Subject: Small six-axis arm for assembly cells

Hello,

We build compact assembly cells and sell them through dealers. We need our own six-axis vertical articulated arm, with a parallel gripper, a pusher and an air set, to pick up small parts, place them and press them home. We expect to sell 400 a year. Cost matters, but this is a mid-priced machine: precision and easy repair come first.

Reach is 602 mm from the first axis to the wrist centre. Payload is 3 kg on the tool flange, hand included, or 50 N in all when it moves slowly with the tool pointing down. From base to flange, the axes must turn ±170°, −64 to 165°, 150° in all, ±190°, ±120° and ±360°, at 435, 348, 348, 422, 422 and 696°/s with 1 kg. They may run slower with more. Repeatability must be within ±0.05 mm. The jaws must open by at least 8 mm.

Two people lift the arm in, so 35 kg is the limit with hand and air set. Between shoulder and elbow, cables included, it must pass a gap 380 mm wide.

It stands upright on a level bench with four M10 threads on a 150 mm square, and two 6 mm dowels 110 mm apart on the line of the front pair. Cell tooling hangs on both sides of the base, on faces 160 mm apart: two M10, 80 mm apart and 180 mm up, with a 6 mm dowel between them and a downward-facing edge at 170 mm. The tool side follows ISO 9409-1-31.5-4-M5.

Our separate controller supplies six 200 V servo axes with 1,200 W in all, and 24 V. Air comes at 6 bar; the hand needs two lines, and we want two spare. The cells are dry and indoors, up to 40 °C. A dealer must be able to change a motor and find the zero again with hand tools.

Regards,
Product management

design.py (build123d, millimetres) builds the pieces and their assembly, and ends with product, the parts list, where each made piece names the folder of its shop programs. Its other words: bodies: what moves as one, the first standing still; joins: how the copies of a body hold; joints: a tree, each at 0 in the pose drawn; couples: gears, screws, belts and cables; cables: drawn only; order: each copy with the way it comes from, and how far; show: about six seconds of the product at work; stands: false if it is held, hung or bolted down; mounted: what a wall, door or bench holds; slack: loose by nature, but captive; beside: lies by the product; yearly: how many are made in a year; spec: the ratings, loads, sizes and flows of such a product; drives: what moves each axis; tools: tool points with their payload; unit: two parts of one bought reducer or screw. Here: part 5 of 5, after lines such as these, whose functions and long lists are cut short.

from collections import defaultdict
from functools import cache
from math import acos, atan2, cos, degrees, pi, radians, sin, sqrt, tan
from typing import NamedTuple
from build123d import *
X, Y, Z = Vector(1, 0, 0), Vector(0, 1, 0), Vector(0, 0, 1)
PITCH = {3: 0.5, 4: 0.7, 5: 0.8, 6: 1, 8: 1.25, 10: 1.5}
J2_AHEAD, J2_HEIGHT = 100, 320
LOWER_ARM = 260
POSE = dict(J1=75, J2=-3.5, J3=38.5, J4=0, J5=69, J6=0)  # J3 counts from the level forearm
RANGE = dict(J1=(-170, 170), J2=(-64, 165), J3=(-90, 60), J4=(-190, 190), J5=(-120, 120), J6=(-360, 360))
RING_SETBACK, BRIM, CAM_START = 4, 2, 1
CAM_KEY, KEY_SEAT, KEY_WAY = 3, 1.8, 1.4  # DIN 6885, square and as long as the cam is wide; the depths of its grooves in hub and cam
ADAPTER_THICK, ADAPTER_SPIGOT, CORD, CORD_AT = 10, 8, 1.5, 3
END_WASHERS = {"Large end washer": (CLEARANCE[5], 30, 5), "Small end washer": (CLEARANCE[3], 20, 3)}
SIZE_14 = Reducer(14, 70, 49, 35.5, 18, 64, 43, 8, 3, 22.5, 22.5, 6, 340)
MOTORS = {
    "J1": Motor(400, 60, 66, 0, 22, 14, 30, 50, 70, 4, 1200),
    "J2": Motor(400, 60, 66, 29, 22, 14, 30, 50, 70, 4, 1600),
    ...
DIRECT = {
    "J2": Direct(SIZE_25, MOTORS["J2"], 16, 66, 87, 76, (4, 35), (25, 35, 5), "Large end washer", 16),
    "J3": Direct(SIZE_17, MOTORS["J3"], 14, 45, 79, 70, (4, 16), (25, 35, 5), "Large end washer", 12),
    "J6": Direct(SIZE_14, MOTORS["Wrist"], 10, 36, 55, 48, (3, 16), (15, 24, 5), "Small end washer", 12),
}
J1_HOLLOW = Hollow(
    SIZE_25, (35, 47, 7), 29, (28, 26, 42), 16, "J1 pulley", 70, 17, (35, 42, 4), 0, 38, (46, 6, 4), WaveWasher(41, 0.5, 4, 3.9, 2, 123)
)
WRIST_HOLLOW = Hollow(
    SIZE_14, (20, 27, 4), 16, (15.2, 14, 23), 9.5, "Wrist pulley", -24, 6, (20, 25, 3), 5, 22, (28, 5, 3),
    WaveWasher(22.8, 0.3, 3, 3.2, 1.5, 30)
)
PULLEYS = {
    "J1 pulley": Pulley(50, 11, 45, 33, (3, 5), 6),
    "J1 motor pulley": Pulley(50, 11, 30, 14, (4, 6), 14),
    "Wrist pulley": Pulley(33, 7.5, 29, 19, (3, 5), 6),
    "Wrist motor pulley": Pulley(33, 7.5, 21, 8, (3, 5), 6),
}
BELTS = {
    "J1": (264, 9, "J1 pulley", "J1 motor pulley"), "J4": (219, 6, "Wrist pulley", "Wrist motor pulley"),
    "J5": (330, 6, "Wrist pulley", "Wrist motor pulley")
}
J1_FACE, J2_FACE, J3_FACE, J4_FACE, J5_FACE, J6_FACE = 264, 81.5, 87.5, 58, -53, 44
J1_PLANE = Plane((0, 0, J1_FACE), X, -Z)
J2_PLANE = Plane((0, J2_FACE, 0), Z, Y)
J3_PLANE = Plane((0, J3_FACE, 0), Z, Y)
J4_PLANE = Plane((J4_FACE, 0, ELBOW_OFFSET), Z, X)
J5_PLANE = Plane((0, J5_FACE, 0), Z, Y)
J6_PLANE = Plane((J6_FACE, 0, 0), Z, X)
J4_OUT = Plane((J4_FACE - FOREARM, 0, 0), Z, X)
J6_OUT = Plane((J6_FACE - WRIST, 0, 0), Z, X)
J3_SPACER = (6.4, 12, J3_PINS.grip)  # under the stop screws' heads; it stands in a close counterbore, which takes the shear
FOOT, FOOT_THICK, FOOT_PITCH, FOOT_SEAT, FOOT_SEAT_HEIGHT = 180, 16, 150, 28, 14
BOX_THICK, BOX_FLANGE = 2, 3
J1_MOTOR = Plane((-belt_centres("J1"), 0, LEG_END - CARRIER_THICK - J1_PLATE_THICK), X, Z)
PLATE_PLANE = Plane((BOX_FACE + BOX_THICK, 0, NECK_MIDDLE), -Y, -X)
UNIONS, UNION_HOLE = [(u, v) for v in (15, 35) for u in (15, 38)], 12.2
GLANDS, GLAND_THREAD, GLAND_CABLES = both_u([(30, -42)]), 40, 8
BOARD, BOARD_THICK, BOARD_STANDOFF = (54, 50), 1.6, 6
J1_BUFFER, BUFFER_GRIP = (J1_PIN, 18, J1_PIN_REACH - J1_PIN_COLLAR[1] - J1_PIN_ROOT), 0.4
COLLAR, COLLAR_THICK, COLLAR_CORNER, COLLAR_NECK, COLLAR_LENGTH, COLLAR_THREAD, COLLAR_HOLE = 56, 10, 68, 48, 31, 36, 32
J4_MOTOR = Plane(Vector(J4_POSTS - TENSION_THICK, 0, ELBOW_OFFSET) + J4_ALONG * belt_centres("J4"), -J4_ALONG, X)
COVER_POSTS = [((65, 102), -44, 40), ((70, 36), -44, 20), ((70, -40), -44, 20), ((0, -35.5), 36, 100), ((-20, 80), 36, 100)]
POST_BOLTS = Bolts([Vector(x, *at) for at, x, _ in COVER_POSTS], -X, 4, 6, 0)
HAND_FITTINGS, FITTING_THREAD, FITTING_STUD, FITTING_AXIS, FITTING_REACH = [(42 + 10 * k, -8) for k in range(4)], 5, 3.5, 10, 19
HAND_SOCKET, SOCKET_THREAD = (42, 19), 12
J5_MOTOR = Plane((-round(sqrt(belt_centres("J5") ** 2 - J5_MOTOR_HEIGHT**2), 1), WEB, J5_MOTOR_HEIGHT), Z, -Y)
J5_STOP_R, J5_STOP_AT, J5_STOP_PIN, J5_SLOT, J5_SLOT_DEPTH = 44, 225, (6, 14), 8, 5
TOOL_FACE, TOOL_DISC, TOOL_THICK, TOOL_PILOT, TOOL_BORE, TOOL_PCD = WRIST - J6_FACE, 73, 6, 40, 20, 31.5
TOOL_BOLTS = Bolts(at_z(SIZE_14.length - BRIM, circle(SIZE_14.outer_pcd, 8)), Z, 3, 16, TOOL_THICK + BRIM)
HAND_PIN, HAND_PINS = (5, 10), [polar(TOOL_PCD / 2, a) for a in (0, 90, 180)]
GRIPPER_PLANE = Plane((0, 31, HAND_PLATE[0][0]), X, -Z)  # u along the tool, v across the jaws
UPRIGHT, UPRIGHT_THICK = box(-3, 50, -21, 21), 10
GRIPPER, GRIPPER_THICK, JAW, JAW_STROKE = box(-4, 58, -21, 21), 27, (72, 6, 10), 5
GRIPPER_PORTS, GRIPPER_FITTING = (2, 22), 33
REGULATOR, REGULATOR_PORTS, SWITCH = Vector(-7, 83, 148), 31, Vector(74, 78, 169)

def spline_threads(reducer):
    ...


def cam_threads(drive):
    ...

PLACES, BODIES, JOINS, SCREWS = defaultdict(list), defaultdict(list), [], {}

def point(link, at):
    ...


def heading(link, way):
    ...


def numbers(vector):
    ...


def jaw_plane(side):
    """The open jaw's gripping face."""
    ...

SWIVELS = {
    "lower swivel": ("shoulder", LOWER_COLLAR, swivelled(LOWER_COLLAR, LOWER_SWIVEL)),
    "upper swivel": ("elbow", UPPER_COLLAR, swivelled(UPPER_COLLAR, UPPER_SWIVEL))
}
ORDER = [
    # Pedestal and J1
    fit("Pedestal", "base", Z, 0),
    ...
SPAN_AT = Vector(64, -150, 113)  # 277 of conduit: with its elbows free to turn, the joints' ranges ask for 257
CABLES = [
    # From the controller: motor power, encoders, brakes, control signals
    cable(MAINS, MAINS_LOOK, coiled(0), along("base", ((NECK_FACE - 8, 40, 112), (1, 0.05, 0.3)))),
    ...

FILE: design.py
# ---------------------------------------------------------------- product

WHITE, BLUE, CREAM = "#ebe6d8 paint", "#0b56a8 plastic", "#e8dfbd plastic"
CAST, ALLOY, SHEET, STAINLESS = "aluminium A356", "aluminium 6061-T6", "aluminium 5052-H32", "stainless steel 304"
MADE = [
    (CAST, WHITE, ["Pedestal", "Shoulder", "Elbow", "Forearm", "Wrist", "Wrist lid"]),
    (CAST, "aluminium", ["J1 flange"]),
    ("aluminium 6063-T6", "aluminium", ["Beam"]),
    ("ABS", BLUE, ["Beam cap", "Side cover", "Elbow cover", "Long cover"]),
    ("ABS", CREAM, ["Short cover"]),
    (SHEET, WHITE, ["Shoulder lid", "Forearm lid", "Wrist plate", "Bottom cover"]),
    ("mild steel S235", "#0b56a8 paint", ["Hand panel"]),
    (
        STAINLESS, "stainless steel",
        ["Box flange", "Box hood", "Box floor", "Box rim", "Connector plate", "Accessory plate", "Accessory bracket", "Pusher blade"]
    ),
    (
        "mild steel S235", "zinc steel",
        ["J1 carrier", "J1 motor plate", "Tension plate", "Stop block", "J2 stop", "J2 stop dog", "J3 stop dog", *END_WASHERS]
    ),
    ("structural steel S355", "blackened steel", ["J1 stop pin"]),
    ("steel C45", "blackened steel", ["J1 input shaft", "Wrist input shaft", "J2 hub", "J3 hub", "J6 hub"]),
    ("steel C45", "nickel", ["Tool flange"]),
    ("acetal (POM)", "black plastic", ["Pusher pad"]),
    ("PA12", "white plastic", ["J1 guide", "J4 guard", "J5 guard"]),
    (ALLOY, "aluminium", [*PULLEYS, "J1 sleeve", "Wrist sleeve", "J2 adapter", "J3 adapter", "J6 adapter", "Collar", "Air block"]),
    (ALLOY, "aluminium", ["Hand adapter", "Hand plate", "Upright", "Gusset", "Pusher post", "Finger"]),
    (ALLOY, WHITE, ["J6 plate"]),
    ("FR4", "green", ["Battery board"]),
]
# Kind: drive, ratio
REDUCERS = {
    "J1": (J1_HOLLOW, 50), "J2": (DIRECT["J2"], 100), "J3": (DIRECT["J3"], 100), "Wrist": (WRIST_HOLLOW, 80), "J6": (DIRECT["J6"], 50)
}
REDUCER_SHARES = {"circular spline": 0.32, "rollers": 0.025, "bearing ring": 0.51, "flexspline": 0.09, "wave generator": 0.055}
MOTOR_SHARES = {"stator": 0.68, "rotor": 0.24, "encoder": 0.08}
BRAKE_GRAMS = {60: 400, 40: 200}
# Joint: on, moves, axis in the moving link, its place there, rated and peak N m, degrees a second.
# The torques are the flat reducers' limits, mean and repeated peak. Less the drag of seals, bearings and belt, and with 65 to 70% in the
# reducer, the motors give 40, 83, 38, 12, 12 and 4.9 N m continuously. The speeds are about 3700 rpm at J1's motor, 5800 at the others.
# They hold at the rated 1 kg, but for J2's: its reducer's 5600 rpm give 336. With more load or reach the controller lowers speed and
# acceleration, so that no torque passes its limit.
AXES = {
    "J1": ("base", "shoulder", Z, (-J2_AHEAD, 0, 0), 38, 69, 435),
    "J2": ("shoulder", "lower arm", Y, (0, J2_FACE, 0), 75, 110, 348),
    "J3": ("lower arm", "elbow", Y, (0, J3_FACE, 0), 27, 37, 348),
    "J4": ("elbow", "forearm", X, J4_OUT.origin, 7.7, 16, 422),
    "J5": ("forearm", "wrist", Y, (0, J5_FACE, 0), 7.7, 16, 422),
    "J6": ("wrist", "flange", X, J6_OUT.origin, 4.8, 12, 696),
}
# Joint: the copies' kind and number, and the turns of the wave generator to one of the joint
GEARING = {
    "J1": ("J1", 1, 51), "J2": ("J2", 1, -100), "J3": ("J3", 1, 100), "J4": ("Wrist", 1, -80), "J5": ("Wrist", 2, -80),
    "J6": ("J6", 1, -50)
}
MOTOR_COPIES = {"J1": "J1 {}-1", "J2": "J2 {}-1", "J3": "J3 {}-1", "J4": "J4 {}-1", "J5": "J5 {}-1", "J6": "Wrist {}-1"}
SPINDLES = [
    ("J1 input", "base", J1_PLANE.origin, Z), ("J1 rotor", "base", J1_MOTOR.origin, Z), ("J2 rotor", "shoulder", J2_PLANE.origin, Y),
    ("J3 rotor", "elbow", J3_PLANE.origin, Y),
    ("J4 input", "elbow", J4_PLANE.origin, X), ("J4 rotor", "elbow", J4_MOTOR.origin, X), ("J5 input", "forearm", J5_PLANE.origin, Y),
    ("J5 rotor", "forearm", J5_MOTOR.origin, Y),
    ("J6 rotor", "wrist", J6_PLANE.origin, X),
]


def bought(name, finish, material, grams=None, threads=()):
    piece = {"bought": name, "finish": finish, "material": material}
    return piece | ({"grams": grams} if grams else {}) | ({"threads": list(threads)} if threads else {})


def thread(male, d, pitch, low, high):
    return {"male": male, "d": d, "pitch": pitch, "from": [0, 0, high], "to": [0, 0, low]}


def threads_of(holes):
    return [
        {"male": False, "d": holes.d, "pitch": PITCH[holes.d], "from": numbers(p), "to": numbers(p - holes.way * holes.depth)}
        for p in holes.points
    ]


def reducer_pieces(kind, drive, ratio):
    reducer = drive.reducer
    name = f"flat strain wave reducer with crossed roller bearing, size {reducer.size}, {ratio}:1"
    threads = {
        "circular spline": threads_of(spline_threads(reducer)),
        "wave generator": [each for holes in cam_threads(drive) for each in threads_of(holes)],
        "bearing ring": threads_of(TOOL_BOLTS.tapped(reducer.length - BRIM - RING_SETBACK)) * (reducer is SIZE_14)
    }
    return {
        f"{kind} {part}": bought(
            name, "blackened steel" if part == "bearing ring" else "steel", "steel", round(reducer.grams * share), threads.get(part, ())
        )
        for part, share in REDUCER_SHARES.items()
    }


def motor_pieces(kind, motor):
    name = f"AC servo motor 200 V {motor.watts} W, {motor.side} frame, keyed, with {'24 V brake and ' * bool(motor.brake)}absolute encoder"
    brake = BRAKE_GRAMS[motor.side] * bool(motor.brake)
    grams = {part: round((motor.grams - brake) * share) for part, share in MOTOR_SHARES.items()} | ({"brake": brake} if brake else {})
    looks = {
        "stator": ("black paint", "steel"), "rotor": ("steel", "steel"), "brake": ("dark grey paint", "steel"),
        "encoder": ("#a01818 plastic", "PBT-GF30")
    }
    threads = {"rotor": threads_of(motor.end_thread())}
    return {f"{kind} {part}": bought(name, *looks[part], g, threads.get(part, ())) for part, g in grams.items()}


def hinge(name, on, moves, link, at, axis):
    return {"name": name, "type": "hinge", "on": on, "moves": moves, "at": numbers(point(link, at)), "axis": numbers(heading(link, axis))}


def air_lines():
    """Line 3 to the regulator, on from the regulator to the gripper, and line 4 straight to the gripper."""
    unions = [point("base", PLATE_PLANE.from_local_coords((*at, BOX_THICK + 12))) for at in UNIONS[2:]]
    ports = [point("flange", GRIPPER_PLANE.from_local_coords((u, 16, UPRIGHT_THICK + GRIPPER_THICK / 2))) for u in GRIPPER_PORTS]
    inlet, outlet = (point("elbow", REGULATOR + (s * REGULATOR_PORTS, 0, 2)) for s in (-1, 1))
    runs = (unions[0], inlet), (outlet, ports[0]), (unions[1], ports[1])
    return [{"of": "air", "bar": 6, "in": numbers(start), "out": numbers(end), "bore": 2.5} for start, end in runs]


def arm_move(j2, j3, **others):
    """A move of the show. The conduit turns each of its elbows, so that it keeps its bearing to the conduit's middle."""
    def bearings(a2, a3):
        middles = SPAN_AT.rotate(Axis.Y, POSE["J2"] + a2), (SPAN_AT - Z * LOWER_ARM).rotate(Axis.Y, -POSE["J3"] - a3)
        seen = [collar.to_local_coords(middle) for (_, collar, _), middle in zip(SWIVELS.values(), middles)]
        return [degrees(atan2(p.Y, p.X)) for p in seen]

    return {"J2": j2, "J3": j3, **others} | {name: round(a - b) for name, a, b in zip(SWIVELS, bearings(j2, j3), bearings(0, 0))}


CONDUIT_ELBOW_NAME = "swivel conduit elbow 90 degrees, NW 36, M36x1.5"
GRIPPER_NAME = "parallel gripper: air cylinder, bore 20, with rack and pinion and two push-in fittings"
REGULATOR_NAME = "air regulator 0.85 MPa with back-flow check, gauge and bracket"
PIECES = {
    name: {"folder": name.lower().replace(" ", "_"), "material": material, "finish": finish} for material, finish, names in MADE
    for name in names
}
PIECES["Collar"]["threads"] = [thread(False, COLLAR_THREAD, 1.5, COLLAR_LENGTH - 13, COLLAR_LENGTH)]
PIECES |= {name: piece for kind, each in REDUCERS.items() for name, piece in reducer_pieces(kind, *each).items()}
PIECES |= {name: piece for kind, motor in MOTORS.items() for name, piece in motor_pieces(kind, motor).items()}
PIECES |= {name: {"bought": f"{standard} M{m}x{length}", "finish": "zinc steel"} for name, (standard, m, length) in SCREWS.items()}
PIECES |= {name: {"bought": f"ORING {name.split()[1]}x{CORD}"} for name in PLACES if name.startswith("O-ring")}
PIECES |= {
    f"{size} bearing {ring} ring": bought(name, "steel", "steel")
    for size, name in (("Large", "ball bearing 6807-2RS 35x47x7"), ("Small", "ball bearing 6704-ZZ 20x27x4"))
    for ring in ("inner", "outer")
}
PIECES |= {
    f"Lip seal {drive.seal[0]}": bought("rotary shaft seal NBR %dx%dx%d" % drive.seal, "black rubber", "rubber NBR")
    for drive in (*DIRECT.values(), J1_HOLLOW, WRIST_HOLLOW)
}
PIECES |= {
    f"{size} wave washer": bought(
        f"wave washer for a {bearing[1]} bearing: bore %g, strip %g, %d waves, free height %g, fitted at %g with %d N" % spring, "steel",
        "spring steel"
    ) | {"flexible": True}
    for size, bearing, spring in (("Large", J1_HOLLOW.bearing, J1_HOLLOW.spring), ("Small", WRIST_HOLLOW.bearing, WRIST_HOLLOW.spring))
}
PIECES |= {
    name: bought(f"parallel key DIN 6885 A {CAM_KEY}x{CAM_KEY}x{name.split()[2]}", "steel", "steel")
    for name in PLACES if name.startswith("Cam key")
}

PIECES |= {
    f"{joint} belt": bought(f"timing belt {length}-3M-{width}", "black rubber", "rubber CR")
    for joint, (length, width, _, _) in BELTS.items()
}
PIECES |= {
    f"Standoff {length}": bought(
        f"hexagon standoff M4x{length}, male and female", "zinc steel", "steel",
        threads=[thread(True, 4, PITCH[4], -POST_BOLTS.length, 0), thread(False, 4, PITCH[4], length - 8, length)]
    )
    for _, _, length in COVER_POSTS
}
PIECES |= {
    "Foot washer": {"bought": "ISO7089 M10"},
    "Nut M4": {"bought": "ISO4032 M4"},
    "Harness clip": bought("cushioned cable clamp DIN 3016, 25x12", "black rubber", "steel", 7),
    "Stop pin": {"bought": "ISO2338 %dx%d" % J5_STOP_PIN},
    "Hand pin": {"bought": "ISO2338 %dx%d" % HAND_PIN},
    "J3 spacer": bought("steel spacer ring %gx%gx%g" % J3_SPACER, "zinc steel", "steel"),
    "J1 buffer": bought("urethane buffer sleeve, 90 Shore A, %gx%gx%g" % J1_BUFFER, "black rubber", "rubber PU"),
    "Spring washer": bought("split lock washer JIS B 1251 M10", "zinc steel", "steel"),
    "Earth lug": bought("ring terminal M4 for 1.5 mm2, with locking teeth", "nickel", "brass"),
    "Board standoff": bought(
        "hexagon standoff M3x6, male and female", "brass", "brass",
        threads=[thread(True, 3, PITCH[3], -3, 0), thread(False, 3, PITCH[3], 0.6, BOARD_STANDOFF)]
    ),
    "Connector": bought("panel power connector with plug, 24 poles, 250 V 10 A, keyed, earth pole leading", "black plastic", "PA6", 14),
    "Signal connector": bought("panel signal connector with plug, 16 poles, 50 V 3 A, keyed", "white plastic", "PA6", 8),
    "Controller plug": bought("rectangular plug with hood and two inserts: 24 poles 250 V 10 A, 36 poles 50 V 2 A", BLUE, "PA6", 180),
    "Gland": bought("cable gland M40x1.5 with two-hole seal", BLUE, "PA6", threads=[thread(True, GLAND_THREAD, 1.5, -11, 0)]),
    "Gland nut": bought("lock nut M40x1.5", BLUE, "PA6", threads=[thread(False, GLAND_THREAD, 1.5, 0, 5)]),
    "Grommet": bought("blind grommet for a 19 hole", "black rubber", "rubber"),
    "Air union": bought("push-in bulkhead union for 4 mm tube, M12x1", "nickel", "brass", 14, [thread(True, 12, 1, -14, 0)]),
    "Thin nut": bought("panel nut M12x1", "nickel", "brass", threads=[thread(False, 12, 1, 0, 3)]),
    "Air plug": bought("blanking plug for 4 mm push-in fittings", "white plastic", "PP"),
    "Hand socket": bought("panel socket M12x1, 12 poles, 30 V 1.5 A", "nickel", "brass", 10, [thread(True, SOCKET_THREAD, 1, -7, 0)]),
    "Hand fitting": bought(
        "push-in swivel elbow for 4 mm tube, M5 stud with gasket", "light grey plastic", "PBT-GF30", 4,
        [thread(True, FITTING_THREAD, PITCH[FITTING_THREAD], -FITTING_STUD, 0)]
    ),
    "Conduit stem": bought(CONDUIT_ELBOW_NAME, "black plastic", "PA6", 20, [thread(True, COLLAR_THREAD, 1.5, -11, 0)]),
    "Conduit elbow": bought(CONDUIT_ELBOW_NAME, "black plastic", "PA6", 65),
    "Regulator": bought(REGULATOR_NAME, "light grey plastic", "aluminium", 150),
    "Gauge": bought(REGULATOR_NAME, "chrome", "steel", 45),
    "Pressure switch": bought("digital pressure switch 24 V 1 MPa with push-in tee and bracket", "light grey plastic", "PBT-GF30", 70),
    "Gripper": bought(GRIPPER_NAME, "aluminium", "aluminium", 200),
    "Jaw": bought(GRIPPER_NAME, "steel", "steel", 18),
}

product = {
    "name": "Six-axis robot arm",
    "yearly": 400,
    "pieces": PIECES,
    "bodies": dict(BODIES),
    # The reducers' screws are of class 12.9, and all screws in drives and stops are set with thread locker.
    # Flange sealant on the circular splines' faces and under the end washers keeps the grease from screws' holes and keyways;
    # it is not listed
    "joins": JOINS,
    "joints": [
        # The controller ends each range; J1, J2, J3 and J5 have a hard stop 2 to 3 degrees further on.
        # With this hand and its tubes on, the cell's program keeps J6 within half a turn, and J5 within 95 degrees while J6 is turned.
        *[
            hinge(name, on, moves, moves, at, axis) | {"range": [a - POSE[name] for a in RANGE[name]]}
            for name, (on, moves, axis, at, *_) in AXES.items()
        ],
        *[hinge(name, link, name, link, at, axis) for name, link, at, axis in SPINDLES],
        *[hinge(name, link, name, link, plane.origin, plane.z_dir) | {"slack": True} for name, (link, _, plane) in SWIVELS.items()],
        *[
            hinge(name, "flange", name, "flange", plane.origin, plane.z_dir) | {"type": "slide", "range": [-JAW_STROKE, 0]}
            for name, plane in (("jaw 1", jaw_plane(1)), ("jaw 2", jaw_plane(-1)))
        ],
    ],
    "couples": [
        *[
            {
                "follows": f"{joint} input" if joint in BELTS else f"{joint} rotor", "drive": joint, "ratio": ratio, "unit": True,
                "between": [f"{kind} wave generator-{k}", f"{kind} {'circular spline' if ratio > 0 else 'flexspline'}-{k}"]
            }
            for joint, (kind, k, ratio) in GEARING.items()
        ],
        *[
            {
                "follows": f"{joint} rotor", "drive": f"{joint} input", "belt": f"{joint} belt-1",
                "between": [f"{small}-{GEARING[joint][1]}", f"{large}-{GEARING[joint][1]}"]
            }
            for joint, (_, _, large, small) in BELTS.items()
        ],
        {"follows": "jaw 2", "drive": "jaw 1", "ratio": 1, "between": ["Jaw-2", "Jaw-1"], "unit": True},
    ],
    "drives": [
        *[
            {
                "joint": name, "by": [MOTOR_COPIES[name].format(part) for part in ("stator", "rotor")], "rated": rated, "peak": peak,
                "speed": speed, "brake": name != "J1"
            }
            for name, (*_, rated, peak, speed) in AXES.items()
        ],
        {"joint": "jaw 1", "by": ["Gripper-1", "Jaw-1"], "rated": 42, "peak": 60, "speed": 100},
    ],
    "tools": [{"on": "Tool flange-1", "at": numbers(point("flange", (0, 0, 0))), "payload_kg": 3}],
    # Mains 190 to 240 V, 1.5 kVA, feeds the controller and its fuses. Its two-channel stop chain has the drivers ramp all axes down,
    # then cuts them and drops the brakes. Without power, relays short the motors' phases, which stops J1 too.
    # The controller's plug has 24 poles for power (18 phases, earth, two brake pairs) and 36 for signals (encoders 14, hand 10, screens).
    # The power connector has the same 23 poles. Earth goes from it to the first earth screw, and from the other three to each motor.
    # 200 V, three phases, from six drivers through the power cable and connector: J1 and J2 2.8 A (8.5 peak), J3 1.6 A (4.9),
    # J4 to J6 1 A (3).
    # 24 V 2 A through the brake cable, the signal connector, its link to the power connector and the motors' power leads:
    # brakes of J2 to J6.
    # 5 V 1 A and six serial lines through the encoder cable to the battery board, which adds 3.6 V from its cell: one lead to each encoder.
    # 24 V 0.5 A, four inputs and four outputs, through the signal cable and connector to the hand socket: the pressure switch.
    "cables": CABLES,
    "order": ORDER,
    "show": [
        {"move": arm_move(32, -22, J1=-40, J5=4), "seconds": 1},
        {"move": arm_move(52, -34, J5=-4), "seconds": 0.5},
        {"move": {"jaw 1": -4}, "seconds": 0.3},
        {"move": arm_move(8, -50, J4=90, J5=-20, J6=90), "seconds": 0.9},
        {"move": arm_move(30, -25, J1=-175, J4=0, J5=5, J6=180), "seconds": 1.3},
        {"move": arm_move(52, -34, J5=-4), "seconds": 0.5},
        {"move": {"jaw 1": 0}, "seconds": 0.3},
        {"move": arm_move(0, 0, J1=0, J5=0, J6=0), "seconds": 1.4},
    ],
    "stands": False,
    "mounted": ["Pedestal-1", *[name for name in BODIES["base"] if name.startswith("Screw M10")]],
    "beside": ["Controller plug-1"],
    "spec": {
        "grams": 29600,
        "volts": 200,
        "watts": 1200,
        "mates": [["Tool flange-1", f"PCD {TOOL_PCD}"], ["Pedestal-1", f"holes {FOOT_PITCH}"]],
        "loads": [{"on": "Tool flange-1", "newtons": 50, "way": [0, 0, -1], "at": numbers(point("flange", (0, 0, 0)))}],
        "flows": air_lines(),
    },
}
